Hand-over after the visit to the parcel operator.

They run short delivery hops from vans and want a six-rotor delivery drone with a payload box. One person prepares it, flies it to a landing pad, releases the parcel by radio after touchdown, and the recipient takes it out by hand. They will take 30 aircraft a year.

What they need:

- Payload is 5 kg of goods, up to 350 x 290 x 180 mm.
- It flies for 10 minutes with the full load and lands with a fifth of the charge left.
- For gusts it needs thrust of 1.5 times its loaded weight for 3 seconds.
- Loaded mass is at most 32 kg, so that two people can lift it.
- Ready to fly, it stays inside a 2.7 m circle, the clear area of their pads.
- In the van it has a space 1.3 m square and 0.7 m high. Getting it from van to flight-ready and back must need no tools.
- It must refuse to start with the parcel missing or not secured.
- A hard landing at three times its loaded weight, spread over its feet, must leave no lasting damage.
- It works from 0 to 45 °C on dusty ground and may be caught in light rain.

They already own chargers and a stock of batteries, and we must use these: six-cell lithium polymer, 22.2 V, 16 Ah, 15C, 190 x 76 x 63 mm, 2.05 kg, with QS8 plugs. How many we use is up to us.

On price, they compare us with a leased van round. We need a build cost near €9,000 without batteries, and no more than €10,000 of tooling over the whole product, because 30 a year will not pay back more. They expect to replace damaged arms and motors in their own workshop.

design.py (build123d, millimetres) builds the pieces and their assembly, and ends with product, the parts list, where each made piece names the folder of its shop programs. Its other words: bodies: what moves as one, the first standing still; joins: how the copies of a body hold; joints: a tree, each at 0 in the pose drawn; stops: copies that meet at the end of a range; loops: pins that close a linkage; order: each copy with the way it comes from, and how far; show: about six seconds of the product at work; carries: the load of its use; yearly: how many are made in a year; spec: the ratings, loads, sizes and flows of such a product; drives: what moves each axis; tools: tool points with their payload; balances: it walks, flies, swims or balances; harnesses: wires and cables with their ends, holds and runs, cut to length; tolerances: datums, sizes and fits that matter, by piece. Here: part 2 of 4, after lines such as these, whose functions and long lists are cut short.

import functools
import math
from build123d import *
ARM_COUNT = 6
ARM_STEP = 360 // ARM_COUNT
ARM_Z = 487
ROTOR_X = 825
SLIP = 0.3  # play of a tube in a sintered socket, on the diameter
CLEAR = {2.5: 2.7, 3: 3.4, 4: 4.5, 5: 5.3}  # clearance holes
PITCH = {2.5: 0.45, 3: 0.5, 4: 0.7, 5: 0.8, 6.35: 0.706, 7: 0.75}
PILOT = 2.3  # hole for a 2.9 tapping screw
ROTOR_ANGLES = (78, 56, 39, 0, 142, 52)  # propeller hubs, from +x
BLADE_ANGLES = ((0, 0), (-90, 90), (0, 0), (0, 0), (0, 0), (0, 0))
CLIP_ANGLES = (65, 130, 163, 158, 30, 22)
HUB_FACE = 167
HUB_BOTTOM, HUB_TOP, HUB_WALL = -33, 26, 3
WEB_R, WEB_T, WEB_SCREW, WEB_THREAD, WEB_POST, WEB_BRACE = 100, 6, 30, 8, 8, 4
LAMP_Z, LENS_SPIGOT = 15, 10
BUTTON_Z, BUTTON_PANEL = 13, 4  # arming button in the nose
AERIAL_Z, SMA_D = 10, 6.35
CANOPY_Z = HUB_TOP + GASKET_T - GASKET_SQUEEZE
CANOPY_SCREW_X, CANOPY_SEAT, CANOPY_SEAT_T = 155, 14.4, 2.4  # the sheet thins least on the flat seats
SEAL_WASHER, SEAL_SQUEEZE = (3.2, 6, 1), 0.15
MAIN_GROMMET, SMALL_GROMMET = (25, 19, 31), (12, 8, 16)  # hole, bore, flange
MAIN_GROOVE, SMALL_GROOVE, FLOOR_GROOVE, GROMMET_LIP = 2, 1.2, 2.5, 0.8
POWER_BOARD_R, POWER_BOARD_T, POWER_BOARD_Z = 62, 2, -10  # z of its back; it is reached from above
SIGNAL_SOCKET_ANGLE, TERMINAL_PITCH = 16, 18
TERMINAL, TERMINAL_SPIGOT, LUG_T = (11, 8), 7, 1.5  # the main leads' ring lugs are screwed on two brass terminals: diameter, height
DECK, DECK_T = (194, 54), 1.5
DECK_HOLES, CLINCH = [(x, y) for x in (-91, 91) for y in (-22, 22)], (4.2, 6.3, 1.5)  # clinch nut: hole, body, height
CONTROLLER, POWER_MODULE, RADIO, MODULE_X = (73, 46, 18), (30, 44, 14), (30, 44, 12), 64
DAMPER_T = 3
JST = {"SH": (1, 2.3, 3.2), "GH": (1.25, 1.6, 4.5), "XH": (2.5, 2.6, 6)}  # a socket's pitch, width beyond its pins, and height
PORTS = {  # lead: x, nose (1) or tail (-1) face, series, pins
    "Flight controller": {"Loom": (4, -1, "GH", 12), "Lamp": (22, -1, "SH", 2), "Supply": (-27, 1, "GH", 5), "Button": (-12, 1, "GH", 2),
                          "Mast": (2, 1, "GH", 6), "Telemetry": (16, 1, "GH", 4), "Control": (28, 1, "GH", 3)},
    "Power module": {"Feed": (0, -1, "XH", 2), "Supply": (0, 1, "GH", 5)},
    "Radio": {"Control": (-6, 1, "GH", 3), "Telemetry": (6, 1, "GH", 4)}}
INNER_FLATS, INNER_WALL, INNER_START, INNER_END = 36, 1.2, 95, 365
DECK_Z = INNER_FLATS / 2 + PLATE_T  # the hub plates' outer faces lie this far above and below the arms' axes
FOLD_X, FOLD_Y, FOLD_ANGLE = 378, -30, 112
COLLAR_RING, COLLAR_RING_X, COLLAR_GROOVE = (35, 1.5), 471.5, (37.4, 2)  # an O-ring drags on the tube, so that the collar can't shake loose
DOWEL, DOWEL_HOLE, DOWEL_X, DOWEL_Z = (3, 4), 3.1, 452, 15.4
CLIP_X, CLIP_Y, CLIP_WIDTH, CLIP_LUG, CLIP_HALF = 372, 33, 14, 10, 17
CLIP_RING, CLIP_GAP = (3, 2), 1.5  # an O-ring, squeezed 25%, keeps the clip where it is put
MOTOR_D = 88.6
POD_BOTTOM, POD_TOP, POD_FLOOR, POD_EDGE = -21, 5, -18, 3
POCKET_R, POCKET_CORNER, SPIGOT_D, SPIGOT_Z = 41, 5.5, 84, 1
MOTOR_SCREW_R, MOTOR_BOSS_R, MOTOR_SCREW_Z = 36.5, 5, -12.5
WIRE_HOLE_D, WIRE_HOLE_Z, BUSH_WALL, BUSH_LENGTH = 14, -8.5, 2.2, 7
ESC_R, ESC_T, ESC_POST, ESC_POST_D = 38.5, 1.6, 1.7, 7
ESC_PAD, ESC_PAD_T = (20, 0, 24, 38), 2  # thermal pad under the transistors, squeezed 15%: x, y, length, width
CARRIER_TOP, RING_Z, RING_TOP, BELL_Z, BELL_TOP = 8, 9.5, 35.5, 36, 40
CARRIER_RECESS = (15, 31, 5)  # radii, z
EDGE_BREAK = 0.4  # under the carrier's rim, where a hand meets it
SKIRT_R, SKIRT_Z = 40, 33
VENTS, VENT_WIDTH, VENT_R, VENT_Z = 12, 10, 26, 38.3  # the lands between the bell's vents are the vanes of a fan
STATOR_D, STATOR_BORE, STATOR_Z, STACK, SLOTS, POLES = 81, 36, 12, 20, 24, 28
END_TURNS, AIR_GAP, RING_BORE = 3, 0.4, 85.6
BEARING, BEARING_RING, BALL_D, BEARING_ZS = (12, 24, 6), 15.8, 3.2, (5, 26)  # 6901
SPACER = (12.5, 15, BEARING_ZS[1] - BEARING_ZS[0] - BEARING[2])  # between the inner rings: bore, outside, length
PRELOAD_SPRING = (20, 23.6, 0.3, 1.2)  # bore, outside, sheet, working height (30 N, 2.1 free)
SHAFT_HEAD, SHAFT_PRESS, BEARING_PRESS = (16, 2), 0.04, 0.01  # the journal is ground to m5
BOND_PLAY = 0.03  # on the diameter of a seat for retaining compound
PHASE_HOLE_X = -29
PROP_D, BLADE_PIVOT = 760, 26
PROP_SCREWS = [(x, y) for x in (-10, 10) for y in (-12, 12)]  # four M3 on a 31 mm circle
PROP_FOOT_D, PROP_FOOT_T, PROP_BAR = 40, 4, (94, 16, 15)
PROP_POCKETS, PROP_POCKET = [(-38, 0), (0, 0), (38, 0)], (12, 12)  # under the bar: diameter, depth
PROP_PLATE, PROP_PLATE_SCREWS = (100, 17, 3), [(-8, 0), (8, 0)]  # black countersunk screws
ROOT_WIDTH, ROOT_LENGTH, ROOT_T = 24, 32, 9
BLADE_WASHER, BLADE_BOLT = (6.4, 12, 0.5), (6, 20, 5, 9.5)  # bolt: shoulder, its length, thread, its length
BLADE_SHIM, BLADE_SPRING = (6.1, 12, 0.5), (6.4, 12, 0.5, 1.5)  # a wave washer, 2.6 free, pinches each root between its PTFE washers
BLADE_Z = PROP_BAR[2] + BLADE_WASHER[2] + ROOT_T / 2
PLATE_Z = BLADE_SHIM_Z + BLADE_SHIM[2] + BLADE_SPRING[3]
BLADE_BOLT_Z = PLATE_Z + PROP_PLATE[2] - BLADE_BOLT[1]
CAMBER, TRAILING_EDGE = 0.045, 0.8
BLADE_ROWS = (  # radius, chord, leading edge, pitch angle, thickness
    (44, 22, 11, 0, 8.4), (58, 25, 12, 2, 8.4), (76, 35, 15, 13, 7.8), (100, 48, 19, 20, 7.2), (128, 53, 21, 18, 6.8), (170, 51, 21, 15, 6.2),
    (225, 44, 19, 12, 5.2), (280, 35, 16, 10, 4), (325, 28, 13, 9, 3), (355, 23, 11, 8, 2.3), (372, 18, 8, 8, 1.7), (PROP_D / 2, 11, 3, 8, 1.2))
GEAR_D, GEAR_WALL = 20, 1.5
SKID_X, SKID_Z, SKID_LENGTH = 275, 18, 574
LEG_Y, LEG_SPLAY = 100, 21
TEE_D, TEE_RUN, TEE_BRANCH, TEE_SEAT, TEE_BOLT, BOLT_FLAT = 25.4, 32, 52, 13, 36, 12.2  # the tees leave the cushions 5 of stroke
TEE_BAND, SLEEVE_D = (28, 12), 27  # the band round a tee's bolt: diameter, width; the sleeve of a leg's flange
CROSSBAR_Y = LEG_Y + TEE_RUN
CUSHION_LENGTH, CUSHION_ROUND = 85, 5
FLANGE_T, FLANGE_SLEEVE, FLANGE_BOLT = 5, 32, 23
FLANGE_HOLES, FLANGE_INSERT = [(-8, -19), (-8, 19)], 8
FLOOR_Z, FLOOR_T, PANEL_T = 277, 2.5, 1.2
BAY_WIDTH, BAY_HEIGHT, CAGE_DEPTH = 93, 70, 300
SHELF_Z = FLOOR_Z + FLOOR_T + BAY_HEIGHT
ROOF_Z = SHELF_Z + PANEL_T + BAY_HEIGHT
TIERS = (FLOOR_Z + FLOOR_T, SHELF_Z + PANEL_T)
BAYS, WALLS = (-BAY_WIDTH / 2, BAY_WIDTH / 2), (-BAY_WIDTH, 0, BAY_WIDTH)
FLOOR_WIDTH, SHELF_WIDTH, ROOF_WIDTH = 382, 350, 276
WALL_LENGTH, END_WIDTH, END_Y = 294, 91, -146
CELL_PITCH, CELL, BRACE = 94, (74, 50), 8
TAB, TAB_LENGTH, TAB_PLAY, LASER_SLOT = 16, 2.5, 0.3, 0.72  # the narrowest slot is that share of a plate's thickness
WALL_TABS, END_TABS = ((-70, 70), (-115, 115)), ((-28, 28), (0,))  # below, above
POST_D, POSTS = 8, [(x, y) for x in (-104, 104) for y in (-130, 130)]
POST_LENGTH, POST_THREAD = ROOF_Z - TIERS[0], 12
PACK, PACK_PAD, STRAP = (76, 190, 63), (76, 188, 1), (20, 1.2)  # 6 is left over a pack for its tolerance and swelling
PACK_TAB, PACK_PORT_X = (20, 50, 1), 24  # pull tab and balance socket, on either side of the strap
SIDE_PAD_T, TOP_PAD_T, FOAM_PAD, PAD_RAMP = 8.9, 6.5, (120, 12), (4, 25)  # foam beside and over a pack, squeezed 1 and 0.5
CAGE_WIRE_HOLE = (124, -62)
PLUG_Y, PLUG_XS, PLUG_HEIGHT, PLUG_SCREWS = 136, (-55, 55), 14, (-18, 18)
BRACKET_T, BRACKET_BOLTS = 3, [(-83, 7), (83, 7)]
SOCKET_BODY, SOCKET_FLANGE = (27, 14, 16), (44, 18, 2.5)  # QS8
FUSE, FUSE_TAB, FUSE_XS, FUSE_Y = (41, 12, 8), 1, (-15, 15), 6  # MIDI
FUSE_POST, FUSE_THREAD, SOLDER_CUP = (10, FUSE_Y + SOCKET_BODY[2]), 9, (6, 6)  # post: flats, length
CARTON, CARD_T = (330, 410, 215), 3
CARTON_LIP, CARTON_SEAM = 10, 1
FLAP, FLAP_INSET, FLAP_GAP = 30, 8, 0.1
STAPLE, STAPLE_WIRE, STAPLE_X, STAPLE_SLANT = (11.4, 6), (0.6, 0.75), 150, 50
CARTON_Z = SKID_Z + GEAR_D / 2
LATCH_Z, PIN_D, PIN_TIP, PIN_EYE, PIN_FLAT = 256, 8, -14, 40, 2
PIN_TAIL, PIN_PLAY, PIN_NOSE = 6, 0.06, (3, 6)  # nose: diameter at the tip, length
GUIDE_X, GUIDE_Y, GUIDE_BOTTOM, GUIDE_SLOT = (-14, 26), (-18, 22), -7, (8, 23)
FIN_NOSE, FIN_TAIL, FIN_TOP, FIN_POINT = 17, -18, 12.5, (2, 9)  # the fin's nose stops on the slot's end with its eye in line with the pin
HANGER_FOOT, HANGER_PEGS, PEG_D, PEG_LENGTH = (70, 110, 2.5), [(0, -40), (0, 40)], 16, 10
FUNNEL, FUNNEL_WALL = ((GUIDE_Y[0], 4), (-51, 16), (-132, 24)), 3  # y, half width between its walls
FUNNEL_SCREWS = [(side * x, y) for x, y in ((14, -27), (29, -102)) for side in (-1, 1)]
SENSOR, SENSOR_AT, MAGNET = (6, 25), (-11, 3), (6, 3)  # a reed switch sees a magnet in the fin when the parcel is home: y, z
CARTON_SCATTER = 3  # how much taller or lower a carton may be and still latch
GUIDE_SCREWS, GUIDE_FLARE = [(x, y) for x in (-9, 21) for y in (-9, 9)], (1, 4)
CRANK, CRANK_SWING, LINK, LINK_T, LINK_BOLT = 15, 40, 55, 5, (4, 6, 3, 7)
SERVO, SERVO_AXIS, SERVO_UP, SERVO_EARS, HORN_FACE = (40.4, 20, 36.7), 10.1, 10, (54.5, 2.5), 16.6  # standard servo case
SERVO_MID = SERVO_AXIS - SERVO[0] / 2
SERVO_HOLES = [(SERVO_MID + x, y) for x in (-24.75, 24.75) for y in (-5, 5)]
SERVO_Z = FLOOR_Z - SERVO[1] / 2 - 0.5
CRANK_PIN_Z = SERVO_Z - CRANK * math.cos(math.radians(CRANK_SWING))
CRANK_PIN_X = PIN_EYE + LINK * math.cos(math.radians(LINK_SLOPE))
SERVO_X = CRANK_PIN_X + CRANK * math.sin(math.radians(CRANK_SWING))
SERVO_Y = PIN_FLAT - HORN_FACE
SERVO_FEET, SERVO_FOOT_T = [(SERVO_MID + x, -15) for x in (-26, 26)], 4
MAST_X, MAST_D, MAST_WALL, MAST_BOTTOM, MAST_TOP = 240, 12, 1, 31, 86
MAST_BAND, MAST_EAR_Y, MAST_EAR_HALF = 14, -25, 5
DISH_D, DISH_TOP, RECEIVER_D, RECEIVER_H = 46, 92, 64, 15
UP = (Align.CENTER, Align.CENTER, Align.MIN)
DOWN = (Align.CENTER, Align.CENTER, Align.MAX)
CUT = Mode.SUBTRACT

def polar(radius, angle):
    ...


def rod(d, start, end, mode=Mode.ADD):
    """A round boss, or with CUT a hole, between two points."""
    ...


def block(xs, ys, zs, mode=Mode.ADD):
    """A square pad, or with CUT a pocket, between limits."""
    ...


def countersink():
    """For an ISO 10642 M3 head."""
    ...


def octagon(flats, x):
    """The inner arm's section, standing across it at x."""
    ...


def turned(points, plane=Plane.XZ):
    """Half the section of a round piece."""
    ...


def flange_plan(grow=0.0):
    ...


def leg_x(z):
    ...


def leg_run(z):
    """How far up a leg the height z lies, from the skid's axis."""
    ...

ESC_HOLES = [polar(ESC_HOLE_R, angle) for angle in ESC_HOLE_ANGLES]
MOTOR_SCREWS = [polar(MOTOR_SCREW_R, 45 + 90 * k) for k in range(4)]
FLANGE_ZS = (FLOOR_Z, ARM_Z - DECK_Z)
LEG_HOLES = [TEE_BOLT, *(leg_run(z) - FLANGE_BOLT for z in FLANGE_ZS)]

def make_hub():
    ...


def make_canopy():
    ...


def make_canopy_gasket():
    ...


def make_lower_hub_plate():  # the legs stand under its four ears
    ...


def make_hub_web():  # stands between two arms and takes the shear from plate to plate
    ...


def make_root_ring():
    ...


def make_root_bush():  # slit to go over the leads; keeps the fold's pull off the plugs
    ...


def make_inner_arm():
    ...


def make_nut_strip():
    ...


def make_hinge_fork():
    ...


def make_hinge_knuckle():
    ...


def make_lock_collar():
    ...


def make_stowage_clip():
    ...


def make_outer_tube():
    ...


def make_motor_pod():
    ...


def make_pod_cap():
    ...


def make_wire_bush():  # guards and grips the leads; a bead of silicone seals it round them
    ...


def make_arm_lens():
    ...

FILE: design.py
def make_speed_controller():
    with BuildPart() as board:
        with BuildSketch():
            Circle(ESC_R)
            with PolarLocations(MOTOR_SCREW_R + 3, 4, 45):
                Circle(MOTOR_BOSS_R + 4, mode=CUT)
            with Locations(*ESC_HOLES):
                Circle(CLEAR[2.5] / 2, mode=CUT)
        extrude(amount=ESC_T)
    return board.part


def make_thermal_pad():  # a filled grade that conducts heat
    with BuildPart() as pad:
        with BuildSketch():
            RectangleRounded(*ESC_PAD[2:], 3)
        extrude(amount=ESC_PAD_T)
    return pad.part


def carrier_outside():
    """Radius and z, from the spigot up."""
    spigot, rim, seat, top = SPIGOT_D / 2 - 0.05, POD_TOP + 0.2, (STATOR_BORE - BOND_PLAY) / 2, STATOR_Z + STACK
    return [(spigot - 0.5, SPIGOT_Z), (spigot, SPIGOT_Z + 0.5), (spigot, rim), (MOTOR_D / 2 - EDGE_BREAK, rim), (MOTOR_D / 2, rim + EDGE_BREAK),
            (MOTOR_D / 2, CARRIER_TOP - 0.5), (MOTOR_D / 2 - 0.5, CARRIER_TOP), (seat + 2, CARRIER_TOP), (seat + 2, STATOR_Z), (seat, STATOR_Z), (seat, top - 0.5), (seat - 0.5, top)]


def carrier_bore():
    """Radius and z, from the top down: two seats for 6901 bearings. The upper one slides on a wave spring; the lower one bears on the shoulder and takes the lift."""
    seat, top, low = (BEARING[1] + BOND_PLAY) / 2, STATOR_Z + STACK, BEARING_ZS[0] + BEARING[2]
    high = BEARING_ZS[1] - PRELOAD_SPRING[3]
    return [(seat + 0.4, top), (seat, top - 0.4), (seat, high), (seat - 2, high), (seat - 2, low), (seat, low), (seat, SPIGOT_Z + 0.4), (seat + 0.4, SPIGOT_Z)]


def make_stator_carrier():
    with BuildPart() as carrier:
        revolve(turned(carrier_outside() + carrier_bore()), Axis.Z)
        with BuildSketch():
            Circle(CARRIER_RECESS[1])
            Circle(CARRIER_RECESS[0], mode=CUT)
        extrude(amount=CARRIER_RECESS[2], mode=CUT)
        with Locations(*MOTOR_SCREWS):
            rod(4, (0, 0, SPIGOT_Z), (0, 0, CARRIER_TOP), CUT)
        rod(WIRE_HOLE_D, (PHASE_HOLE_X, 0, SPIGOT_Z), (PHASE_HOLE_X, 0, CARRIER_TOP), CUT)
    return carrier.part


def bell_outside():
    """Radius and z, from the face that bears on the upper bearing's inner ring."""
    low, spigot = STATOR_Z + STACK, (RING_BORE - BOND_PLAY) / 2
    return [(7.5, low), (7.5, SKIRT_Z), (20, SKIRT_Z), (20, BELL_Z), (SKIRT_R, BELL_Z), (SKIRT_R, SKIRT_Z), (spigot - 0.4, SKIRT_Z), (spigot, SKIRT_Z + 0.4), (spigot, RING_TOP),
            (MOTOR_D / 2, RING_TOP), (MOTOR_D / 2, BELL_TOP - 0.6), (MOTOR_D / 2 - 0.6, BELL_TOP)]


def make_rotor_bell():
    """Air enters under the magnet ring, rises between the coils and is flung out under the closed lid."""
    bore = BEARING[0] / 2
    with BuildPart() as bell:
        revolve(turned(bell_outside() + [(bore + 0.5, BELL_TOP), (bore, BELL_TOP - 0.5), (bore, STATOR_Z + STACK)]), Axis.Z)
        with BuildSketch(Plane.XY.offset(VENT_Z)):
            with PolarLocations(VENT_R + 12, VENTS, 180 / VENTS):
                SlotCenterToCenter(24, VENT_WIDTH)
        extrude(amount=-STACK, mode=CUT)
        with Locations(*PROP_SCREWS):
            rod(3, (0, 0, STATOR_Z), (0, 0, BELL_TOP), CUT)
    return bell.part


def make_bearing_spacer():
    with BuildPart() as spacer:
        with BuildSketch():
            Circle(SPACER[1] / 2)
            Circle(SPACER[0] / 2, mode=CUT)
        extrude(amount=SPACER[2])
    return spacer.part


def shaft_outside():
    """Radius and z. The end stops short of the lower ring's face, so that the retainer clamps both inner rings and their spacer."""
    journal, press, end = (BEARING[0] + BEARING_PRESS) / 2, (BEARING[0] + SHAFT_PRESS) / 2, BEARING_ZS[0] + 0.5
    head, top = SHAFT_HEAD[0] / 2 - 0.03, BELL_TOP + SHAFT_HEAD[1]
    return [(journal - 0.5, end), (journal, end + 0.5), (journal, STATOR_Z + STACK), (press, STATOR_Z + STACK + 0.5), (press, BELL_TOP), (head, BELL_TOP), (head, top - 0.4), (head - 0.4, top)]


def make_rotor_shaft():
    outside = shaft_outside()
    with BuildPart() as shaft:
        revolve(turned([(0, outside[0][1]), *outside, (0, outside[-1][1])]), Axis.Z)
        tapped_hole(5, (0, 0, outside[0][1]), (0, 0, 1), 11)
    return shaft.part


def tapped_hole(d, mouth, way, depth):
    """A blind thread, with the tap drill's hole running on 3 past it."""
    rod(d, mouth, Vector(mouth) + Vector(way) * depth, CUT)
    rod(d - PITCH[d], mouth, Vector(mouth) + Vector(way) * (depth + 3), CUT)


def make_stator_core():
    with BuildPart() as core:
        with BuildSketch():
            Circle(STATOR_D / 2)
            Circle(STATOR_D / 2 - 1.5, mode=CUT)
            with PolarLocations(STATOR_D / 2, SLOTS, 180 / SLOTS):
                Rectangle(5, 2, mode=CUT)
            with PolarLocations(31, SLOTS):
                Rectangle(17, 3)
            Circle(24)
            Circle(STATOR_BORE / 2, mode=CUT)
        extrude(amount=STACK)
    return core.part


def make_stator_winding():
    with BuildPart() as coil:
        with BuildSketch(Plane.YZ.offset(26)):
            with Locations((0, STACK / 2)):
                RectangleRounded(6.6, STACK + 2 * END_TURNS, 2.5)
                Rectangle(3, STACK, mode=CUT)
        extrude(amount=12.5)
    with BuildPart() as winding:
        revolve(turned([(24.5, -2), (27, -2), (27, -0.5), (24.5, -0.5)]), Axis.Z)  # the links from coil to coil
        with PolarLocations(0, SLOTS):
            add(coil.part)
    return winding.part


def make_magnet_ring():
    with BuildPart() as ring:
        with BuildSketch(Plane.XY.offset(STATOR_Z)):
            Circle(RING_BORE / 2 + 0.5)
            Circle(STATOR_D / 2 + AIR_GAP, mode=CUT)
            with PolarLocations(RING_BORE / 2, POLES):
                Rectangle(6, 1.5, mode=CUT)
        extrude(amount=STACK)
        revolve(turned([(RING_BORE / 2, RING_Z), (MOTOR_D / 2, RING_Z), (MOTOR_D / 2, RING_TOP), (RING_BORE / 2, RING_TOP)]), Axis.Z)
    return ring.part


# ---- Propeller

def prop_hub_outline():
    with BuildSketch() as outline:
        SlotOverall(*PROP_BAR[:2])
        Circle(PROP_FOOT_D / 2)
        fillet(outline.vertices().filter_by(lambda v: abs(v.X) < PROP_FOOT_D / 2 and abs(abs(v.Y) - PROP_BAR[1] / 2) < 0.01), 6)
    return outline.sketch


def make_propeller_hub():
    stop, outline = BLADE_PIVOT - ROOT_WIDTH / 2, prop_hub_outline()
    with BuildPart() as hub:
        extrude(outline, PROP_FOOT_T)
        with BuildSketch():
            SlotOverall(*PROP_BAR[:2])
        extrude(amount=PROP_BAR[2])
        Box(2 * stop, PROP_BAR[1], PLATE_Z, align=UP)  # this block carries the plate and stops the folded blades
        with Locations(*PROP_PLATE_SCREWS):
            tapped_hole(3, (0, 0, PLATE_Z), (0, 0, -1), 8)
        rod(SHAFT_HEAD[0], (0, 0, 0), (0, 0, SHAFT_HEAD[1] + 0.5), CUT)  # centres on the shaft's head
        with Locations(*PROP_SCREWS):
            rod(CLEAR[3], (0, 0, 0), (0, 0, PROP_FOOT_T), CUT)
        with Locations(*PROP_POCKETS):
            rod(PROP_POCKET[0], (0, 0, 0), (0, 0, PROP_POCKET[1]), CUT)
        with GridLocations(2 * BLADE_PIVOT, 0, 2, 1):
            rod(BLADE_BOLT[2], (0, 0, 0), (0, 0, PROP_BAR[2]), CUT)
            rod(BLADE_BOLT[0], (0, 0, BLADE_BOLT_Z), (0, 0, PROP_BAR[2]), CUT)
    return hub.part


def make_propeller_plate():
    """Its holes are reamed in one pass with the hub's seats, and tie the two blade bolts together, so that each is in double shear."""
    with BuildPart() as plate:
        with BuildSketch():
            SlotOverall(*PROP_PLATE[:2])
            with GridLocations(2 * BLADE_PIVOT, 0, 2, 1):
                Circle(BLADE_BOLT[0] / 2, mode=CUT)
            with Locations(*PROP_PLATE_SCREWS):
                Circle(CLEAR[3] / 2, mode=CUT)
        extrude(amount=PROP_PLATE[2])
        with Locations(*[(x, y, PROP_PLATE[2]) for x, y in PROP_PLATE_SCREWS]):
            countersink()
    return plate.part


def camber_point(row, hand, s, lift=0.0):
    """The point at share s of a blade's chord, lift above its mean line."""
    radius, chord, leading, pitch, _ = row
    y = leading - s * chord
    arch = CAMBER * min(pitch / 6, 1) * chord * 4 * s * (1 - s)
    return Vector(radius - BLADE_PIVOT, hand * y, y * math.tan(math.radians(pitch)) + arch + lift)


def blade_section(row, hand):
    """A four-digit aerofoil with a blunt trailing edge."""
    points = []
    for step in range(-8, 9):
        s = (step / 8) ** 2
        half = 5 * (row[4] - TRAILING_EDGE / 3) * (0.2969 * math.sqrt(s) - 0.126 * s - 0.3516 * s ** 2 + 0.2843 * s ** 3 - 0.1036 * s ** 4) + s * TRAILING_EDGE / 2
        points.append(camber_point(row, hand, s, math.copysign(half, step)))
    return Wire([Edge.make_spline(points, parameters=list(range(len(points)))), Edge.make_line(points[-1], points[0])])


def blade(hand):
    """hand: 1 turns anticlockwise seen from above, -1 clockwise."""
    middle, length = (ROOT_LENGTH - ROOT_WIDTH / 2) / 2, ROOT_LENGTH + ROOT_WIDTH / 2
    with BuildPart() as part:
        with BuildSketch():
            with Locations((middle, 0)):
                SlotOverall(length, ROOT_WIDTH)
        extrude(amount=ROOT_T / 2, both=True)
        chamfer(part.edges().group_by(Axis.Z)[0] + part.edges().group_by(Axis.Z)[-1], 1)
        add(Solid.make_loft([blade_section(row, hand) for row in BLADE_ROWS]))
        Cylinder(BLADE_BOLT[0] / 2 + 0.1, ROOT_T, mode=CUT)
    return part.part


def make_blade_ccw():
    return blade(1)


def make_blade_cw():
    return blade(-1)


# ---- Landing gear

def gear_section(plane):
    with BuildSketch(plane) as section:
        Circle(GEAR_D / 2)
        Circle(GEAR_D / 2 - GEAR_WALL, mode=CUT)
    return section.sketch


def cross_bolt():
    """A hole along y through a socket, with a flat for the head and one for the nut."""
    rod(CLEAR[3], (0, -SLEEVE_D, 0), (0, SLEEVE_D, 0), CUT)
    for side in (-1, 1):
        rod(9, (0, side * BOLT_FLAT, 0), (0, side * (BOLT_FLAT + 2), 0), CUT)


def make_leg():
    top = leg_run(FLANGE_ZS[1])
    with BuildPart() as leg:
        extrude(gear_section(Plane.XY.offset(TEE_SEAT)), top)
        split(bisect_by=Plane(Pos(0, 0, top) * Rot(0, LEG_SPLAY, 0)), keep=Keep.BOTTOM)  # mitred to bear on the lower hub plate
        for z in LEG_HOLES:
            rod(CLEAR[3], (0, -GEAR_D, z), (0, GEAR_D, z), CUT)
    return leg.part


def make_skid():
    with BuildPart() as skid:
        extrude(gear_section(Plane.XZ), SKID_LENGTH / 2, both=True)
        with Locations(*[Location((0, y, 0), (0, -LEG_SPLAY, 0)) for y in (-LEG_Y, LEG_Y)]):
            rod(CLEAR[3], (-GEAR_D, 0, 0), (GEAR_D, 0, 0), CUT)
        with GridLocations(0, 2 * CROSSBAR_Y, 1, 2):
            rod(PILOT, (0, 0, 0), (0, 0, GEAR_D), CUT)
    return skid.part


def make_crossbar():
    with BuildPart() as bar:
        extrude(gear_section(Plane.YZ), SKID_X - TEE_SEAT, both=True)
        with GridLocations(2 * (SKID_X - TEE_BOLT), 0, 2, 1):
            rod(CLEAR[3], (0, -GEAR_D, 0), (0, GEAR_D, 0), CUT)
    return bar.part


def make_skid_tee():
    with BuildPart() as tee:
        with BuildSketch(Plane.XY.offset(TEE_BOLT)):
            Circle(TEE_BAND[0] / 2)
            Rectangle(TEE_D + 0.2, TEE_BAND[0] + 2, mode=Mode.INTERSECT)
        extrude(amount=TEE_BAND[1] / 2, both=True)
        rod(TEE_D, (0, -TEE_RUN / 2, 0), (0, TEE_RUN / 2, 0))
        rod(TEE_D - 0.2, (0, 0, 0), (0, 0, TEE_BRANCH))
        rod(GEAR_D + SLIP, (0, -TEE_RUN / 2, 0), (0, TEE_RUN / 2, 0), CUT)
        rod(GEAR_D + SLIP, (0, 0, TEE_SEAT), (0, 0, TEE_BRANCH), CUT)
        rims = tee.edges().filter_by(GeomType.CIRCLE)
        chamfer(rims.group_by(Axis.Z)[-1] + rims.group_by(Axis.Y)[0] + rims.group_by(Axis.Y)[-1], 0.7)
        with Locations(Pos(0, 0, TEE_BOLT), Rot(0, 0, 90)):
            cross_bolt()
    return tee.part


def make_leg_flange():
    with BuildPart() as flange:
        with Locations(Rot(0, -LEG_SPLAY, 0)):
            rod(SLEEVE_D, (0, 0, 10), (0, 0, -FLANGE_SLEEVE))
        split(bisect_by=Plane.XY, keep=Keep.BOTTOM)
        extrude(flange_plan(), -FLANGE_T)
        with Locations(Rot(0, -LEG_SPLAY, 0)):
            rod(GEAR_D + SLIP, (0, 0, 10), (0, 0, -FLANGE_SLEEVE), CUT)
            with Locations((0, 0, -FLANGE_SLEEVE)):
                Cone(GEAR_D / 2 + 0.8, GEAR_D / 2, 0.8, align=UP, mode=CUT)
            with Locations((0, 0, -FLANGE_BOLT)):
                cross_bolt()
        with Locations(*FLANGE_HOLES):
            rod(11, (0, 0, 0), (0, 0, -FLANGE_INSERT - 1))
            rod(5, (0, 0, 0), (0, 0, -FLANGE_INSERT - 1), CUT)  # M4 heat-set insert; the plate is clamped on it, not on the nylon
    return flange.part


def make_skid_cushion():
    with BuildPart() as cushion:
        with BuildSketch(Plane.XZ):
            Circle(SKID_Z)
            Circle(GEAR_D / 2, mode=CUT)
        extrude(amount=CUSHION_LENGTH / 2, both=True)
        fillet(cushion.edges().filter_by(GeomType.CIRCLE).group_by(SortBy.RADIUS)[-1], CUSHION_ROUND)
    return cushion.part


# ---- Battery cage

@functools.cache
def braced_window(length, width):
    """Four openings round a diagonal cross."""
    with BuildSketch() as window:
        Rectangle(length, width)
        for side in (-1, 1):
            Rectangle(length + width, BRACE, rotation=side * math.degrees(math.atan2(width, length)), mode=CUT)
        fillet(window.vertices(), 1.5)
    return window.sketch


def cage_deck(width, z, thickness, tab_rows):
    """A level plate with openings for the legs and the servo's lead. tab_rows: 0 takes the panels' lower tabs, 1 their upper ones."""
    slot = (max(PANEL_T + TAB_PLAY, LASER_SLOT * thickness), TAB + TAB_PLAY)
    with BuildSketch() as deck:
        RectangleRounded(width, CAGE_DEPTH, 6)
        with GridLocations(2 * leg_x(z + thickness / 2), 2 * LEG_Y, 2, 2):
            SlotOverall(GEAR_D + 3.5, GEAR_D + 1, mode=CUT)
        with Locations(CAGE_WIRE_HOLE):
            Circle(SMALL_GROMMET[0] / 2, mode=CUT)
        for row in tab_rows:
            with Locations(*[(x, y) for x in WALLS for y in WALL_TABS[row]]):
                Rectangle(*slot, mode=CUT)
            with Locations(*[(bay + x, END_Y) for bay in BAYS for x in END_TABS[row]]):
                Rectangle(*slot[::-1], mode=CUT)
    return deck.sketch


SERVO_BOLTS = [(SERVO_X + x, SERVO_Y + y) for x, y in SERVO_FEET]
FLOOR_SCREWS = GUIDE_SCREWS + FUNNEL_SCREWS + SERVO_BOLTS
DECK_CELLS = [(x, k * CELL_PITCH) for x in BAYS for k in (-1, 0, 1)]


def make_cage_floor():
    deck, inner, outer = cage_deck(FLOOR_WIDTH, FLOOR_Z, FLOOR_T, [0]), braced_window(*CELL), braced_window(CELL[0], 36)
    with BuildPart() as floor:
        with BuildSketch():
            add(deck)
            with GridLocations(BAY_WIDTH, 126, 2, 2):
                add(inner, mode=CUT)
            with Locations(*[(x, 123) for x in BAYS]):
                add(outer, mode=CUT)
            with GridLocations(BAY_WIDTH, PACK[1] + 3, 2, 2):
                RectangleRounded(STRAP[0] + 3, 3, 1, mode=CUT)
            with Locations(*POSTS, *[(side * (leg_x(FLOOR_Z) + x), leg + y) for side in (-1, 1) for leg in (-LEG_Y, LEG_Y) for x, y in FLANGE_HOLES]):
                Circle(CLEAR[4] / 2, mode=CUT)
            with Locations(*FLOOR_SCREWS):
                Circle(CLEAR[3] / 2, mode=CUT)
        extrude(amount=FLOOR_T)
        with Locations(*[(x, y, FLOOR_T) for x, y in FLOOR_SCREWS]):
            countersink()  # no head stands under the packs
    return floor.part


def make_cage_shelf():
    deck, window = cage_deck(SHELF_WIDTH, SHELF_Z, PANEL_T, [0, 1]), braced_window(CELL[0], CELL[0] + 6)
    with BuildPart() as shelf:
        with BuildSketch():
            add(deck)
            with Locations(*DECK_CELLS):
                add(window, mode=CUT)
            with GridLocations(BAY_WIDTH, PACK[1] + 3, 2, 2):  # the straps pass through the shelf
                RectangleRounded(STRAP[0] + 14, 16, 3)
                RectangleRounded(STRAP[0] + 3, 3, 1, mode=CUT)
            with Locations(*POSTS):
                Circle(POST_D / 2 + 0.2, mode=CUT)
        extrude(amount=PANEL_T)
    return shelf.part


def make_cage_roof():
    deck, window = cage_deck(ROOF_WIDTH, ROOF_Z, PANEL_T, [1]), braced_window(CELL[0], CELL[0] + 6)
    with BuildPart() as roof:
        with BuildSketch():
            add(deck)
            with Locations(*DECK_CELLS):
                add(window, mode=CUT)
            with Locations(*POSTS):
                Circle(CLEAR[4] / 2, mode=CUT)
            with Locations(*[(x, PLUG_Y + y) for x, y in BRACKET_BOLTS]):
                Circle(CLEAR[3] / 2, mode=CUT)
        extrude(amount=PANEL_T)
    return roof.part


def cage_panel(length, tabs, cells):
    window = braced_window(*CELL)
    with BuildPart() as panel:
        with BuildSketch():
            Rectangle(length, BAY_HEIGHT)
            with Locations(*[(x, side * BAY_HEIGHT / 2) for side, row in zip((-1, 1), tabs) for x in row]):
                Rectangle(TAB, 2 * TAB_LENGTH)
            with Locations(*[(x, side * BAY_HEIGHT / 2) for side, row in zip((1, -1), tabs) for x in row]):
                Rectangle(TAB + 2, 2 * (TAB_LENGTH - PANEL_T + 0.5), mode=CUT)  # clears the other tier's tab
            with GridLocations(CELL_PITCH, 0, cells, 1):
                add(window, mode=CUT)
        extrude(amount=PANEL_T)
    return panel.part


def make_cage_wall():
    return cage_panel(WALL_LENGTH, WALL_TABS, 3)


def make_cage_end():
    return cage_panel(END_WIDTH, END_TABS, 1)


def make_cage_post():
    with BuildPart() as post:
        Cylinder(POST_D / 2, POST_LENGTH, align=UP)
        tapped_hole(4, (0, 0, 0), (0, 0, 1), POST_THREAD)
        tapped_hole(4, (0, 0, POST_LENGTH), (0, 0, -1), POST_THREAD)
    return post.part


def make_battery_pad():
    with BuildPart() as pad:
        with BuildSketch():
            RectangleRounded(*PACK_PAD[:2], 4)
        extrude(amount=PACK_PAD[2])
    return pad.part


def foam_pad(thickness):
    with BuildPart() as pad:
        with BuildSketch():
            Rectangle(thickness, FOAM_PAD[0], align=(Align.MIN, Align.CENTER))
            for end in (-FOAM_PAD[0] / 2, FOAM_PAD[0] / 2):  # ramps lead the pack in
                Polygon((thickness, end), (thickness - PAD_RAMP[0], end), (thickness, end - math.copysign(PAD_RAMP[1], end)), align=None, mode=CUT)
        extrude(amount=FOAM_PAD[1])
    return pad.part


def make_side_pad():
    return foam_pad(SIDE_PAD_T)


def make_top_pad():
    return foam_pad(TOP_PAD_T)


def make_plug_bracket():
    top, front, hood = PLUG_HEIGHT + 11, 13, FUSE[0] / 2 + 5
    with BuildPart() as bracket:
        with BuildSketch():
            with Locations((0, front)):
                RectangleRounded(178, 22, 4, align=(Align.CENTER, Align.MAX))
            with Locations(*BRACKET_BOLTS):
                Circle(CLEAR[3] / 2, mode=CUT)
        extrude(amount=BRACKET_T)
        with BuildSketch(Plane.XZ) as wall:
            Rectangle(170, top, align=(Align.CENTER, Align.MIN))
            fillet(wall.vertices().group_by(Axis.Y)[-1], 4)
            with Locations(*[(x, PLUG_HEIGHT) for x in PLUG_XS]):
                RectangleRounded(SOCKET_BODY[0] + 0.4, SOCKET_BODY[1] + 0.4, 1, mode=CUT)  # QS8 panel socket
                with Locations(*[(x, 0) for x in PLUG_SCREWS]):
                    Circle(PILOT / 2, mode=CUT)
        extrude(amount=8)
        block((-hood, hood), (-SOCKET_BODY[2], front), (BRACKET_T, top))
        block((3 - hood, hood - 3), (FUSE_Y - 3, front), (BRACKET_T + 3, top - 3), CUT)
        with BuildSketch(Plane.XZ.offset(-FUSE_Y)):
            with Locations(*[(x, PLUG_HEIGHT) for x in FUSE_XS]):
                RegularPolygon((FUSE_POST[0] + SLIP) / 2, 6, major_radius=False)
        extrude(amount=FUSE_POST[1], mode=CUT)
    return bracket.part


def make_fuse_post():
    with BuildPart() as post:
        with BuildSketch():
            RegularPolygon(FUSE_POST[0] / 2, 6, major_radius=False)
        extrude(amount=-FUSE_POST[1])
        tapped_hole(5, (0, 0, 0), (0, 0, -1), FUSE_THREAD)
        rod(SOLDER_CUP[0], (0, 0, -FUSE_POST[1]), (0, 0, SOLDER_CUP[1] - FUSE_POST[1]), CUT)
    return post.part


# ---- Parcel and latch

def make_carton():  # corrugated board, with three flaps glued and the lid taped shut
    """Folded from one blank: the side walls' flaps lie inside the end walls, and the lid hinges on the nose wall."""
    width, depth, height = CARTON
    bend, seam, inside = 2 * CARD_T, CARTON_SEAM, depth - 2 * (CARD_T + FLAP_GAP)
    with BuildPart() as carton:
        with BuildSketch(Plane.YZ):
            with Locations((0, height / 2)):
                RectangleRounded(depth, height, bend)
                RectangleRounded(depth - 2 * CARD_T, height - 2 * CARD_T, bend - CARD_T, mode=CUT)
            with Locations((-depth / 2, height - CARTON_LIP - seam / 2)):
                Rectangle(2 * bend, seam, mode=CUT)
        extrude(amount=width / 2, both=True)
        for side in (-1, 1):
            block(sorted((side * (width / 2 - bend), side * width / 2)), (-depth / 2, depth / 2), (0, bend + seam), CUT)
        with BuildSketch(Plane.XZ):
            with Locations((0, height)):
                RectangleRounded(width, 2 * height, bend)
                RectangleRounded(width - 2 * CARD_T, 2 * (height - CARD_T), bend - CARD_T, mode=CUT)
            with Locations((0, height - CARD_T - seam)):
                Rectangle(width, 2 * height, align=(Align.CENTER, Align.MIN), mode=CUT)
        extrude(amount=inside / 2 - bend, both=True)
        with BuildSketch(Plane.XY.offset(FLAP_INSET)):
            RectangleRounded(width, inside, bend)
            RectangleRounded(width - 2 * CARD_T, inside - 2 * CARD_T, bend - CARD_T, mode=CUT)
            Rectangle(width - 2 * (bend + FLAP), depth, mode=CUT)
        extrude(amount=height - 2 * FLAP_INSET)
        with Locations(*HANGER_PEGS):
            rod(PEG_D, (0, 0, height - CARD_T), (0, 0, height), CUT)
    return carton.part

def make_parcel_hanger():  # two pegs place it on the lid and take its load; under the guide it can't rise enough to draw them
    eye, half, (point, taper) = LATCH_Z - CARTON_Z - CARTON[2], (GUIDE_SLOT[0] - 1) / 2, FIN_POINT
    with BuildPart() as peg:
        r = PEG_D / 2
        revolve(turned([(r - 2, 0), (r, 0), (r, 2 - PEG_LENGTH), (r - 0.8, -PEG_LENGTH), (r - 2, -PEG_LENGTH)]), Axis.Z)
    with BuildPart() as hanger:
        with BuildSketch():
            Polygon((-half, FIN_TAIL), (half, FIN_TAIL), (half, FIN_NOSE - taper), (point, FIN_NOSE - point), (-point, FIN_NOSE - point), (-half, FIN_NOSE - taper), align=None)
            with Locations((0, FIN_NOSE - point)):
                Circle(point)
        extrude(amount=eye + FIN_TOP)
        with BuildSketch(Plane.YZ):
            with Locations((0, eye)):
                SlotCenterToCenter(2 * CARTON_SCATTER, PIN_D + 1, rotation=90)
        extrude(amount=half, both=True, mode=CUT)
        with Locations((half, SENSOR_AT[0], eye + SENSOR_AT[1])):
            rod(MAGNET[0] + 0.2, (0, 0, 0), (-MAGNET[1] - 0.3, 0, 0), CUT)
        with BuildSketch():
            RectangleRounded(*HANGER_FOOT[:2], 8)
        extrude(amount=HANGER_FOOT[2], taper=45)
        with Locations(*HANGER_PEGS):
            add(peg.part)
    return hanger.part


def guide_slot():
    """The fin's way into the guide: open at the tail and closed at the nose."""
    half, (flare, run), tail = GUIDE_SLOT[0] / 2, GUIDE_FLARE, GUIDE_Y[0]
    side = [(half + flare, tail - 2 * half), (half + flare, tail), (half, tail + run), (half, FIN_NOSE - half)]
    with BuildSketch() as slot:
        Polygon(*side, *[(-x, y) for x, y in side[::-1]], align=None)
        with Locations((0, FIN_NOSE - half)):
            Circle(half)
    return slot.sketch


def make_latch_guide():
    top, slot = FLOOR_Z - LATCH_Z, guide_slot()
    with BuildPart() as guide:
        block(GUIDE_X, GUIDE_Y, (GUIDE_BOTTOM, top))
        extrude(Pos(0, 0, GUIDE_BOTTOM) * slot, GUIDE_SLOT[1], dir=(0, 0, 1), mode=CUT)
        rod(PIN_D, (GUIDE_X[0], 0, 0), (GUIDE_X[1], 0, 0), CUT)
        rod(SENSOR[0] + 0.2, (0, *SENSOR_AT), (GUIDE_X[1], *SENSOR_AT), CUT)
        with Locations(*GUIDE_SCREWS):
            tapped_hole(3, (0, 0, top), (0, 0, -1), 8)
    return guide.part


def make_latch_funnel():  # its walls gather the fin from 12 aside, and their sloping edges press a tilted carton level
    top, (mouth, knee, end) = FLOOR_Z - LATCH_Z, (y for y, _ in FUNNEL)
    with BuildPart() as funnel:
        with BuildSketch():
            Polygon(*[(x, y) for y, x in FUNNEL], *[(x + FUNNEL_WALL, y) for y, x in FUNNEL[::-1]], align=None)
            mirror(about=Plane.YZ)
        extrude(amount=top, both=True)
        with BuildSketch(Plane.YZ):
            Polygon((mouth, GUIDE_BOTTOM - 0.5), (mouth, top), (end, top), (end, top - 1), (knee, GUIDE_BOTTOM - 0.5), align=None)
        extrude(amount=BAY_WIDTH / 2, both=True, mode=Mode.INTERSECT)
        for x, y in FUNNEL_SCREWS[1::2]:
            with BuildSketch(Plane.XY.offset(top)):
                with Locations((0, y)):
                    SlotCenterToCenter(2 * x, 12)
            extrude(amount=-FUNNEL_WALL)
        with Locations(*FUNNEL_SCREWS):
            rod(9, (0, 0, top - 7), (0, 0, top))
            rod(4, (0, 0, top - 7), (0, 0, top), CUT)  # M3 heat-set insert
    return funnel.part


def make_latch_pin():
    r, end = (PIN_D - PIN_PLAY) / 2, PIN_EYE + PIN_TAIL
    with BuildPart() as pin:
        revolve(turned([(PIN_TIP, 0), (end, 0), (end, r), (PIN_TIP + PIN_NOSE[1], r), (PIN_TIP, PIN_NOSE[0] / 2)], Plane.XZ), Axis.X)
        block((PIN_EYE - PIN_TAIL, end), (PIN_FLAT, PIN_D), (-PIN_D, PIN_D), CUT)
        rod(3, (PIN_EYE, -PIN_D, 0), (PIN_EYE, PIN_D, 0), CUT)
    return pin.part


def make_latch_link():
    with BuildPart() as link:
        with BuildSketch():
            with Locations((LINK / 2, 0)):
                SlotCenterToCenter(LINK, 10)
                with GridLocations(LINK, 0, 2, 1):
                    Circle(LINK_BOLT[0] / 2 + 0.125, mode=CUT)
        extrude(amount=LINK_T)
    return link.part


def make_servo_bracket():
    top = FLOOR_Z - SERVO_Z
    with BuildPart() as bracket:
        with Locations((SERVO_MID, 0)):
            block((-31, 31), (-9, 0), (-top - 3, top))
            block((-31, 31), (-20, 0), (top - SERVO_FOOT_T, top))
            block((-SERVO[0] / 2 - 0.25, SERVO[0] / 2 + 0.25), (-20, 0), (-SERVO[1] / 2 - 0.25, top), CUT)  # standard 40 x 20 servo
        for x, z in SERVO_HOLES:
            rod(PILOT, (x, 0, z), (x, -9, z), CUT)
        with Locations(*SERVO_FEET):
            rod(CLEAR[3], (0, 0, 0), (0, 0, top), CUT)
    return bracket.part


# ---- Mast

def make_mast_foot():
    band = INNER_FLATS + 6
    with BuildPart() as foot:
        extrude(octagon(band, 0), MAST_BAND / 2, both=True)
        block((-MAST_BAND / 2, MAST_BAND / 2), (MAST_EAR_Y - 4, 0), (-MAST_EAR_HALF, MAST_EAR_HALF))
        rod(MAST_D + 4, (0, 0, 0), (0, 0, MAST_BOTTOM + 13))
        extrude(octagon(INNER_FLATS, 0), MAST_BAND, both=True, mode=CUT)
        block((-MAST_BAND, MAST_BAND), (MAST_EAR_Y - 4, 0), (-0.75, 0.75), CUT)
        rod(CLEAR[3], (0, MAST_EAR_Y, -MAST_EAR_HALF), (0, MAST_EAR_Y, MAST_EAR_HALF), CUT)
        rod(MAST_D + SLIP, (0, 0, MAST_BOTTOM), (0, 0, MAST_TOP), CUT)
        rod(MAST_D - 2 * MAST_WALL, (0, 0, band / 2), (0, 0, MAST_BOTTOM), CUT)
        block((-MAST_BAND, 0), (-3, 3), (band / 2, MAST_BOTTOM - 1), CUT)  # the lead leaves toward the hub
    return foot.part


def make_mast():
    with BuildPart() as mast:
        with BuildSketch():
            Circle(MAST_D / 2)
            Circle(MAST_D / 2 - MAST_WALL, mode=CUT)
        extrude(amount=MAST_TOP - MAST_BOTTOM)
    return mast.part


def make_mast_head():
    socket, top = (MAST_D + SLIP) / 2, DISH_TOP - MAST_TOP
    with BuildPart() as head:
        revolve(turned([(socket + 0.5, -11), (socket + 2, -11), (socket + 2.5, -3), (DISH_D / 2 - 3, -1), (DISH_D / 2, 2), (DISH_D / 2, top), (4.5, top), (4.5, 0), (socket, 0), (socket, -10.5)]), Axis.Z)
    return head.part


# ---- Bought units

def make_satellite_receiver():
    with BuildPart() as receiver:
        revolve(turned([(0, 0), (20, 0), (22, 4), (RECEIVER_D / 2, 8), (RECEIVER_D / 2, RECEIVER_H), (0, RECEIVER_H)]), Axis.Z)
        fillet(receiver.edges().group_by(Axis.Z)[-1], 2)
    return receiver.part


def make_case(size, ports=()):
    """A battery pack, or a cased board with its JST sockets, standing on z = 0."""
    with BuildPart() as case:
        Box(*size, align=UP)
        fillet(case.edges().filter_by(Axis.Z), 3)
        chamfer(case.edges().group_by(Axis.Z)[-1], 1)
        for x, side, series, pins in ports:
            pitch, beyond, height = JST[series]
            with Locations((x, side * (size[1] / 2 - 2.5), size[2] / 2)):
                Box(pins * pitch + beyond, 5, height, mode=CUT)
                with Locations((0, -side)):
                    Box(pins * pitch, 5, 0.6)
    return case.part


def make_flight_controller():
    return make_case(CONTROLLER, PORTS["Flight controller"].values())


def make_power_module():
    return make_case(POWER_MODULE, PORTS["Power module"].values())


def make_radio():
    return make_case(RADIO, PORTS["Radio"].values())


def make_battery():
    case = make_case(PACK, [(-PACK_PORT_X, 1, "XH", 7)])
    with BuildPart() as pack:
        add(case)
        with Locations((PACK_PORT_X, (PACK[1] + PACK_TAB[1]) / 2, 20)):
            Box(*PACK_TAB)
    return pack.part


def make_main_terminal():
    with BuildPart() as terminal:
        Cylinder(TERMINAL[0] / 2, TERMINAL[1], align=UP)
        Cylinder(TERMINAL_SPIGOT / 2, POWER_BOARD_T, align=DOWN)
        Cylinder(5 / 2, 2 * TERMINAL[1], mode=CUT)
    return terminal.part


def make_slug(d, length):
    """A disc magnet, or a potted reed switch."""
    with BuildPart() as slug:
        Cylinder(d / 2, length, align=UP)
    return slug.part


def make_battery_strap():  # it stays threaded round floor and shelf, and opens in front of the pack
    height = TIERS[1] - FLOOR_Z
    with BuildPart() as strap:
        with BuildSketch(Plane.YZ):
            with Locations((0, height / 2)):
                RectangleRounded(PACK[1] + 2 * STRAP[1], height + 2 * STRAP[1], STRAP[1])
                Rectangle(PACK[1], height, mode=CUT)
        extrude(amount=STRAP[0] / 2, both=True)
        block((-STRAP[0] / 2 - 2, STRAP[0] / 2 + 2), (PACK[1] / 2 + 0.5, PACK[1] / 2 + 4), (30, 42))  # buckle
    return strap.part


def make_aerial():
    """A whip on a knuckle, with its SMA bulkhead thread pointing to -z."""
    with BuildPart() as aerial:
        rod(SMA_D, (0, 0, -8), (0, 0, 0))
        with BuildSketch():
            RegularPolygon(4.5, 6, major_radius=False)
        extrude(amount=3)
        rod(11, (0, 0, 3), (0, 0, 42))
        fillet(aerial.edges().group_by(Axis.Z)[-1], 3)
        with Locations(Location((0, 0, 35), (84, 0, 0))):
            Cone(4.5, 3.2, 30, align=UP)
            Cone(3.1, 2.2, 125, align=UP)
    return aerial.part


def make_panel_nut(d, flats):
    with BuildPart() as nut:
        with BuildSketch():
            RegularPolygon(flats / 2, 6, major_radius=False)
            Circle(d / 2, mode=CUT)
        extrude(amount=2)
    return nut.part


def make_battery_socket():  # QS8 panel socket, its mouth toward +z
    with BuildPart() as socket:
        with BuildSketch():
            RectangleRounded(*SOCKET_FLANGE[:2], 4)
            with Locations(*[(x, 0) for x in PLUG_SCREWS]):
                Circle(1.6, mode=CUT)
        extrude(amount=SOCKET_FLANGE[2])
        with BuildSketch():
            RectangleRounded(*SOCKET_BODY[:2], 1.5)
        extrude(amount=-SOCKET_BODY[2])
    return socket.part


def make_main_fuse():
    with BuildPart() as fuse:
        with BuildSketch():
            RectangleRounded(*FUSE[:2], 2)
            with Locations(*[(x, 0) for x in FUSE_XS]):
                Circle(CLEAR[5] / 2, mode=CUT)
        extrude(amount=FUSE_TAB)
        block((-8, 8), (-FUSE[1] / 2, FUSE[1] / 2), (-2, FUSE[2] - 2))
    return fuse.part


def make_staple():  # the carton's stitches are clinched inside it
    top = (Align.CENTER, Align.MAX)
    with BuildPart() as staple:
        with BuildSketch(Plane.XZ) as wire:
            with Locations((0, STAPLE_WIRE[0])):
                Rectangle(*STAPLE, align=top)
            fillet(wire.vertices().group_by(Axis.Y)[-1], STAPLE_WIRE[0])
            Rectangle(STAPLE[0] - 2 * STAPLE_WIRE[0], STAPLE[1], align=top, mode=CUT)
        extrude(amount=STAPLE_WIRE[1] / 2, both=True)
    return staple.part


def make_servo_case():
    with BuildPart() as case:
        with BuildSketch(Plane.XY.offset(SERVO_UP)):
            with Locations((SERVO_MID, 0)):
                RectangleRounded(*SERVO[:2], 1)
        extrude(amount=-SERVO[2])
        with BuildSketch():
            with Locations((SERVO_MID, 0)):
                RectangleRounded(SERVO_EARS[0], SERVO[1], 1.6)
            with Locations(*SERVO_HOLES):
                Circle(1.6, mode=CUT)  # the eyelets' bore
        extrude(amount=SERVO_EARS[1])
        rod(13, (0, 0, SERVO_UP), (0, 0, SERVO_UP + 1.6))
        rod(6, (0, 0, SERVO_UP - 6), (0, 0, SERVO_UP + 1.6), CUT)
    return case.part


def make_servo_arm():
    """The output shaft with the aluminium arm that is screwed on its 25-tooth spline."""
    with BuildPart() as arm:
        rod(5.9, (0, 0, SERVO_UP - 6), (0, 0, HORN_FACE + 1.5))
        with BuildSketch(Plane.XY.offset(HORN_FACE)):
            Circle(6)
            with Locations((CRANK / 2, 0)):
                SlotCenterToCenter(CRANK, 7)
            with Locations((CRANK, 0)):
                Circle(3 / 2, mode=CUT)
        extrude(amount=-4.8)
    return arm.part


def make_status_lamp():
    with BuildPart() as lamp:
        Cylinder(2.5, 8.6, align=UP)
        fillet(lamp.edges().group_by(Axis.Z)[-1], 2.4)
        Cylinder(2.9, 1, align=UP)
        Box(3, 0.5, 4, align=DOWN)
    return lamp.part


def make_arming_button():
    with BuildPart() as button:
        revolve(turned([(0, -14), (4.75, -14), (4.75, -4), (3.5, -4), (3.5, 3), (2, 3), (2, 8), (0, 8)]), Axis.Z)
        block((-3, 3), (-0.3, 0.3), (-19.1, -14))
    return button.part


def make_grommet(size, panel):
    """A quick-fit grommet: it is pushed in from its flange's side, and its tapered lip springs out behind the panel."""
    hole, bore, flange = (d / 2 for d in size)
    with BuildPart() as grommet:
        revolve(turned([(bore, -2), (hole - 0.5, -2), (hole + GROMMET_LIP, 0), (hole, 0), (hole, panel), (flange, panel), (flange, panel + 2), (bore, panel + 2)]), Axis.Z)
        chamfer(grommet.edges().group_by(Axis.Z)[-1], 0.5)
    return grommet.part


def make_skid_plug():
    with BuildPart() as plug:
        Cylinder(GEAR_D / 2, 3, align=UP)
        fillet(plug.edges().group_by(Axis.Z)[-1], 1.2)
        Cylinder(GEAR_D / 2 - GEAR_WALL - 1.2, 11, align=DOWN)
        with Locations(*[(0, 0, -2.4 * k) for k in range(1, 5)]):
            Cylinder(GEAR_D / 2 - GEAR_WALL, 0.9, align=UP)  # ribs, as the tube bends them back
        Cylinder(GEAR_D / 2 - GEAR_WALL - 2.4, 11, align=DOWN, mode=CUT)
    return plug.part


# ---- Standard parts

def key_socket(flats, top, depth):
    with BuildSketch(Plane.XY.offset(top)) as socket:
        RegularPolygon(flats / 2, 6, major_radius=False)
    extrude(socket.sketch, -depth, mode=CUT)


@functools.cache
def make_ring(bore, outside, width):
    """A washer, or the blank of a bearing's ring."""
    with BuildPart() as ring:
        Cylinder(outside / 2, width, align=UP)
        Cylinder(bore / 2, width, align=UP, mode=CUT)
    return ring.part


def make_bearing_ring(outer):
    """The outer ring is drawn with its seals and its row of balls, which runs in the inner ring's raceway."""
    blank = make_ring(BEARING_RING + 0.1, *BEARING[1:]) if outer else make_ring(BEARING[0], BEARING_RING, BEARING[2])
    with BuildPart() as ring:
        add(blank)
        with Locations((0, 0, BEARING[2] / 2)):
            Torus((BEARING[0] + BEARING[1]) / 4, BALL_D / 2 + (0 if outer else 0.05), mode=Mode.ADD if outer else CUT)
    return ring.part


@functools.cache
def make_cap_screw(d, length):
    head, key = {2.5: (4.5, 2), 3: (5.5, 2.5), 4: (7, 3), 5: (8.5, 4)}[d]
    with BuildPart() as screw:
        Cylinder(head / 2, d, align=UP)
        chamfer(screw.edges().group_by(Axis.Z)[-1], d / 10)
        Cylinder(d / 2, length, align=DOWN)
        key_socket(key, d, 0.55 * d)
    return screw.part


@functools.cache
def make_button_screw(d, length):
    with BuildPart() as screw:
        with BuildSketch(Plane.XZ):
            with BuildLine():
                Polyline((0.42 * d, 0.55 * d), (0, 0.55 * d), (0, -length), (d / 2, -length), (d / 2, 0), (0.95 * d, 0), (0.95 * d, 0.08 * d))
                RadiusArc((0.95 * d, 0.08 * d), (0.42 * d, 0.55 * d), -1.1 * d)
            make_face()
        revolve(axis=Axis.Z)
        key_socket({3: 2, 4: 2.5, 5: 3}[d], 0.55 * d, 0.33 * d)
    return screw.part


def make_o_ring(bore, cord):
    with BuildPart() as ring:
        Torus((bore + cord) / 2, cord / 2)
    return ring.part


def make_wave_spring(bore, outside, sheet, height):
    wave = (height - sheet) / 2
    rims = [Edge.make_spline([(*polar(d / 2, a), wave + polar(wave, 3 * a)[0]) for a in range(0, 360, 10)], periodic=True) for d in (bore, outside)]
    with BuildPart() as spring:
        extrude(Face.make_surface_from_curves(*rims), sheet, dir=(0, 0, 1))
    return spring.part


def make_clinch_nut():
    with BuildPart() as nut:
        Cylinder(CLINCH[1] / 2, CLINCH[2], align=UP)
        Cylinder(CLINCH[0] / 2, 0.9, align=DOWN)
        Cylinder(3 / 2, 2 * CLINCH[2], mode=CUT)
    return nut.part


def make_dowel():
    with BuildPart() as dowel:
        Cylinder(DOWEL[0] / 2, DOWEL[1], align=UP)
        chamfer(dowel.edges().filter_by(GeomType.CIRCLE), 0.3)
    return dowel.part


def make_insert(d, length):
    with BuildPart() as insert:
        Cylinder((d + 1) / 2, length, align=DOWN)
        Cylinder(d / 2, length, align=DOWN, mode=CUT)
    return insert.part


@functools.cache
def make_countersunk_screw(length):
    with BuildPart() as screw:
        revolve(turned([(0, -length), (1.5, -length), (1.5, -1.86), (3.36, 0), (0, 0)]), Axis.Z)
        key_socket(2, 0, 1.3)
    return screw.part


def make_tapping_screw():
    with BuildPart() as screw:
        revolve(turned([(0, -9.5), (0.3, -9.5), (1.45, -7.2), (1.45, 0), (2.75, 0), (2.75, 1.4), (1.8, 2.4), (0, 2.4)]), Axis.Z)
        with Locations((0, 0, 2.4)), PolarLocations(0, 2, 0, 180):
            Box(2.8, 0.7, 1.3, align=DOWN, mode=CUT)
    return screw.part


def make_shoulder_screw(size):
    shoulder, length, thread, thread_length = size
    with BuildPart() as screw:
        with Locations((0, 0, length)):
            Cylinder(0.75 * shoulder + 0.5, 0.75 * shoulder, align=UP)
        chamfer(screw.edges().group_by(Axis.Z)[-1], 0.4)
        Cylinder(shoulder / 2, length, align=UP)
        Cylinder(thread / 2, thread_length, align=DOWN)
        key_socket(shoulder / 2, length + 0.75 * shoulder, 0.4 * shoulder)
    return screw.part


@functools.cache
def make_lock_nut(d):
    flats, body, height = {3: (5.5, 2.4, 4), 4: (7, 3.2, 5), 5: (8, 4.7, 6.2)}[d]
    with BuildPart() as nut:
        with BuildSketch():
            RegularPolygon(flats / 2, 6, major_radius=False)
        extrude(amount=body)
        with Locations((0, 0, body)):
            Cone(0.47 * flats, 0.4 * flats, height - body, align=UP)
        Cylinder(d / 2, height, align=UP, mode=CUT)
    return nut.part


# ---- Where the copies stand

def facing(point, way):
    return Plane(point, z_dir=way).location


OVER = Rot(180, 0, 0)
HUB = Pos(0, 0, ARM_Z)
ARMS = [HUB * Rot(0, 0, ARM_STEP * k) for k in range(ARM_COUNT)]
CANOPY_SEATS = [arm * Pos(CANOPY_SCREW_X, 0, CANOPY_Z + CANOPY_SEAT) for arm in ARMS]
WEBS = [arm * Rot(0, 0, ARM_STEP / 2) * Pos(WEB_R, 0) for arm in ARMS]
FOLDS = [arm * Pos(FOLD_X, FOLD_Y) for arm in ARMS]
CLIPS = [arm * Pos(CLIP_X, CLIP_Y) * Rot(0, 0, angle) for arm, angle in zip(ARMS, CLIP_ANGLES)]
PODS = [arm * Pos(ROTOR_X, 0) for arm in ARMS]
ROTORS = [Pos(pod.position) * Rot(0, 0, angle) for pod, angle in zip(PODS, ROTOR_ANGLES)]
PROPS = [rotor * Pos(0, 0, BELL_TOP) for rotor in ROTORS]
PIVOTS = [[prop * Rot(0, 0, half) * Pos(BLADE_PIVOT, 0) for half in (0, 180)] for prop in PROPS]
BLADES = [[pivot * Pos(0, 0, BLADE_Z) * Rot(0, 0, angle) for pivot, angle in zip(pair, angles)] for pair, angles in zip(PIVOTS, BLADE_ANGLES)]
SIDES = [Rot(0, 0, 0), Rot(0, 0, 180)]
SKIDS = [side * Pos(SKID_X, 0, SKID_Z) for side in SIDES]
LEGS = [skid * Pos(0, y) * Rot(0, -LEG_SPLAY, 0) for skid in SKIDS for y in (-LEG_Y, LEG_Y)]
TEES = LEGS + [skid * Pos(0, y) * Rot(0, -90, 0) for skid in SKIDS for y in (-CROSSBAR_Y, CROSSBAR_Y)]
FLANGES = [side * Pos(leg_x(z), y, z) for z in FLANGE_ZS for side in SIDES for y in (-LEG_Y, LEG_Y)]
GEAR_BOLTS = ([flange * Rot(0, -LEG_SPLAY, 0) * Pos(0, 0, -FLANGE_BOLT) * Rot(90 if k % 2 == 0 else -90, 0, 0) for k, flange in enumerate(FLANGES)]
              + [tee * Pos(0, 0, TEE_BOLT) * Rot(90 if k % 2 == 0 else -90, 0, 0) for k, tee in enumerate(TEES)]
              + [tee * Rot(0, 90, 0) for tee in LEGS])
TEE_SCREWS = [tee * Rot(0, 90, 0) * Pos(0, 0, BOLT_FLAT) for tee in TEES[len(LEGS):]]  # from above only: nothing stands under a crossbar's tee
TAIL_LAMP = HUB * Pos(0, -HUB_FACE, LAMP_Z) * Rot(90, 0, 0)
BUTTON = HUB * Pos(0, HUB_FACE, BUTTON_Z) * Rot(-90, 0, 0)
ON_DECK = HUB * Pos(0, 0, DECK_Z + DECK_T)
UNITS = {"Flight controller": ON_DECK * Pos(0, 0, DAMPER_T), "Power module": ON_DECK * Pos(-MODULE_X, 0), "Radio": ON_DECK * Pos(MODULE_X, 0)}
BELLY = HUB * Pos(0, 0, HUB_BOTTOM + HUB_WALL)
POWER_BOARD = HUB * Pos(0, 0, POWER_BOARD_Z) * Rot(0, 0, 180)
TERMINALS = [POWER_BOARD * Pos(side * TERMINAL_PITCH / 2, 0, POWER_BOARD_T) for side in (-1, 1)]  # plus, minus
MAST = ARMS[0] * Pos(MAST_X, 0)
BRACKET = Pos(0, PLUG_Y, ROOF_Z + PANEL_T)
SOCKETS = [BRACKET * Pos(x, 0, PLUG_HEIGHT) * Rot(-90, 0, 0) for x in PLUG_XS]
FUSE_AT = BRACKET * Pos(0, FUSE_Y, PLUG_HEIGHT) * Rot(-90, 0, 0)
FUSE_POSTS = [FUSE_AT * Pos(x, 0) for x in FUSE_XS]
SERVO_AT = Pos(SERVO_X, SERVO_Y, SERVO_Z) * Rot(-90, 0, 0)
LINK_ENDS = [(PIN_EYE, PIN_FLAT, LATCH_Z), (CRANK_PIN_X, PIN_FLAT, CRANK_PIN_Z)]
SENSOR_FACE = Pos(GUIDE_SLOT[0] / 2 + 0.5, SENSOR_AT[0], LATCH_Z + SENSOR_AT[1]) * Rot(0, 90, 0)
PACK_Z = TIERS[0] + PACK_PAD[2]

if __name__ == "__main__":
    inner_arm, root_ring, fork, knuckle, collar, clip = make_inner_arm(), make_root_ring(), make_hinge_fork(), make_hinge_knuckle(), make_lock_collar(), make_stowage_clip()
    tube, motor_pod, cap, arm_lens, controller, thermal_pad = make_outer_tube(), make_motor_pod(), make_pod_cap(), make_arm_lens(), make_speed_controller(), make_thermal_pad()
    carrier, core, winding, bell, shaft, magnets = make_stator_carrier(), make_stator_core(), make_stator_winding(), make_rotor_bell(), make_rotor_shaft(), make_magnet_ring()
    prop_hub, prop_plate, blade_cw, blade_ccw = make_propeller_hub(), make_propeller_plate(), make_blade_cw(), make_blade_ccw()
    leg_tube, skid_tube, crossbar, skid_tee, leg_flange, cushion = make_leg(), make_skid(), make_crossbar(), make_skid_tee(), make_leg_flange(), make_skid_cushion()
    cage_wall, cage_end, cage_post, pack_pad, pack, strap = make_cage_wall(), make_cage_end(), make_cage_post(), make_battery_pad(), make_battery(), make_battery_strap()
    aerial, aerial_nut, battery_socket, skid_plug, grommet = make_aerial(), make_panel_nut(SMA_D, 8), make_battery_socket(), make_skid_plug(), make_grommet(SMALL_GROMMET, SMALL_GROOVE)
    insert, flange_insert, clinch_nut, side_pad, wire_bush, root_bush = make_insert(3, 5), make_insert(4, FLANGE_INSERT), make_clinch_nut(), make_side_pad(), make_wire_bush(), make_root_bush()
    spacer, preload_spring, blade_spring, terminal = make_bearing_spacer(), make_wave_spring(*PRELOAD_SPRING), make_wave_spring(*BLADE_SPRING), make_main_terminal()
    dowel, fuse_post, staple, friction_ring, collar_ring = make_dowel(), make_fuse_post(), make_staple(), make_o_ring(*CLIP_RING), make_o_ring(*COLLAR_RING)
    hub_web, top_pad, tapping, blade_bolt, link_bolt = make_hub_web(), make_top_pad(), make_tapping_screw(), make_shoulder_screw(BLADE_BOLT), make_shoulder_screw(LINK_BOLT)
    nut_strip, outer_ring, inner_ring = make_nut_strip(), make_bearing_ring(True), make_bearing_ring(False)
    assembly = Compound(children=[
        HUB * make_hub(),  # Hub-1
        HUB * Pos(0, 0, HUB_TOP) * make_canopy_gasket(),  # Canopy gasket-1
        HUB * Pos(0, 0, CANOPY_Z) * make_canopy(),  # Canopy-1
        *[seat * Pos(0, 0, -CANOPY_SEAT_T) * insert for seat in CANOPY_SEATS],  # Canopy insert
        *[seat * make_ring(*SEAL_WASHER) for seat in CANOPY_SEATS],  # Canopy washer
        *[seat * Pos(0, 0, SEAL_WASHER[2] - SEAL_SQUEEZE) * make_button_screw(3, 8) for seat in CANOPY_SEATS],  # Canopy screw
        HUB * Pos(0, 0, -DECK_Z) * make_lower_hub_plate(),  # Lower hub plate-1
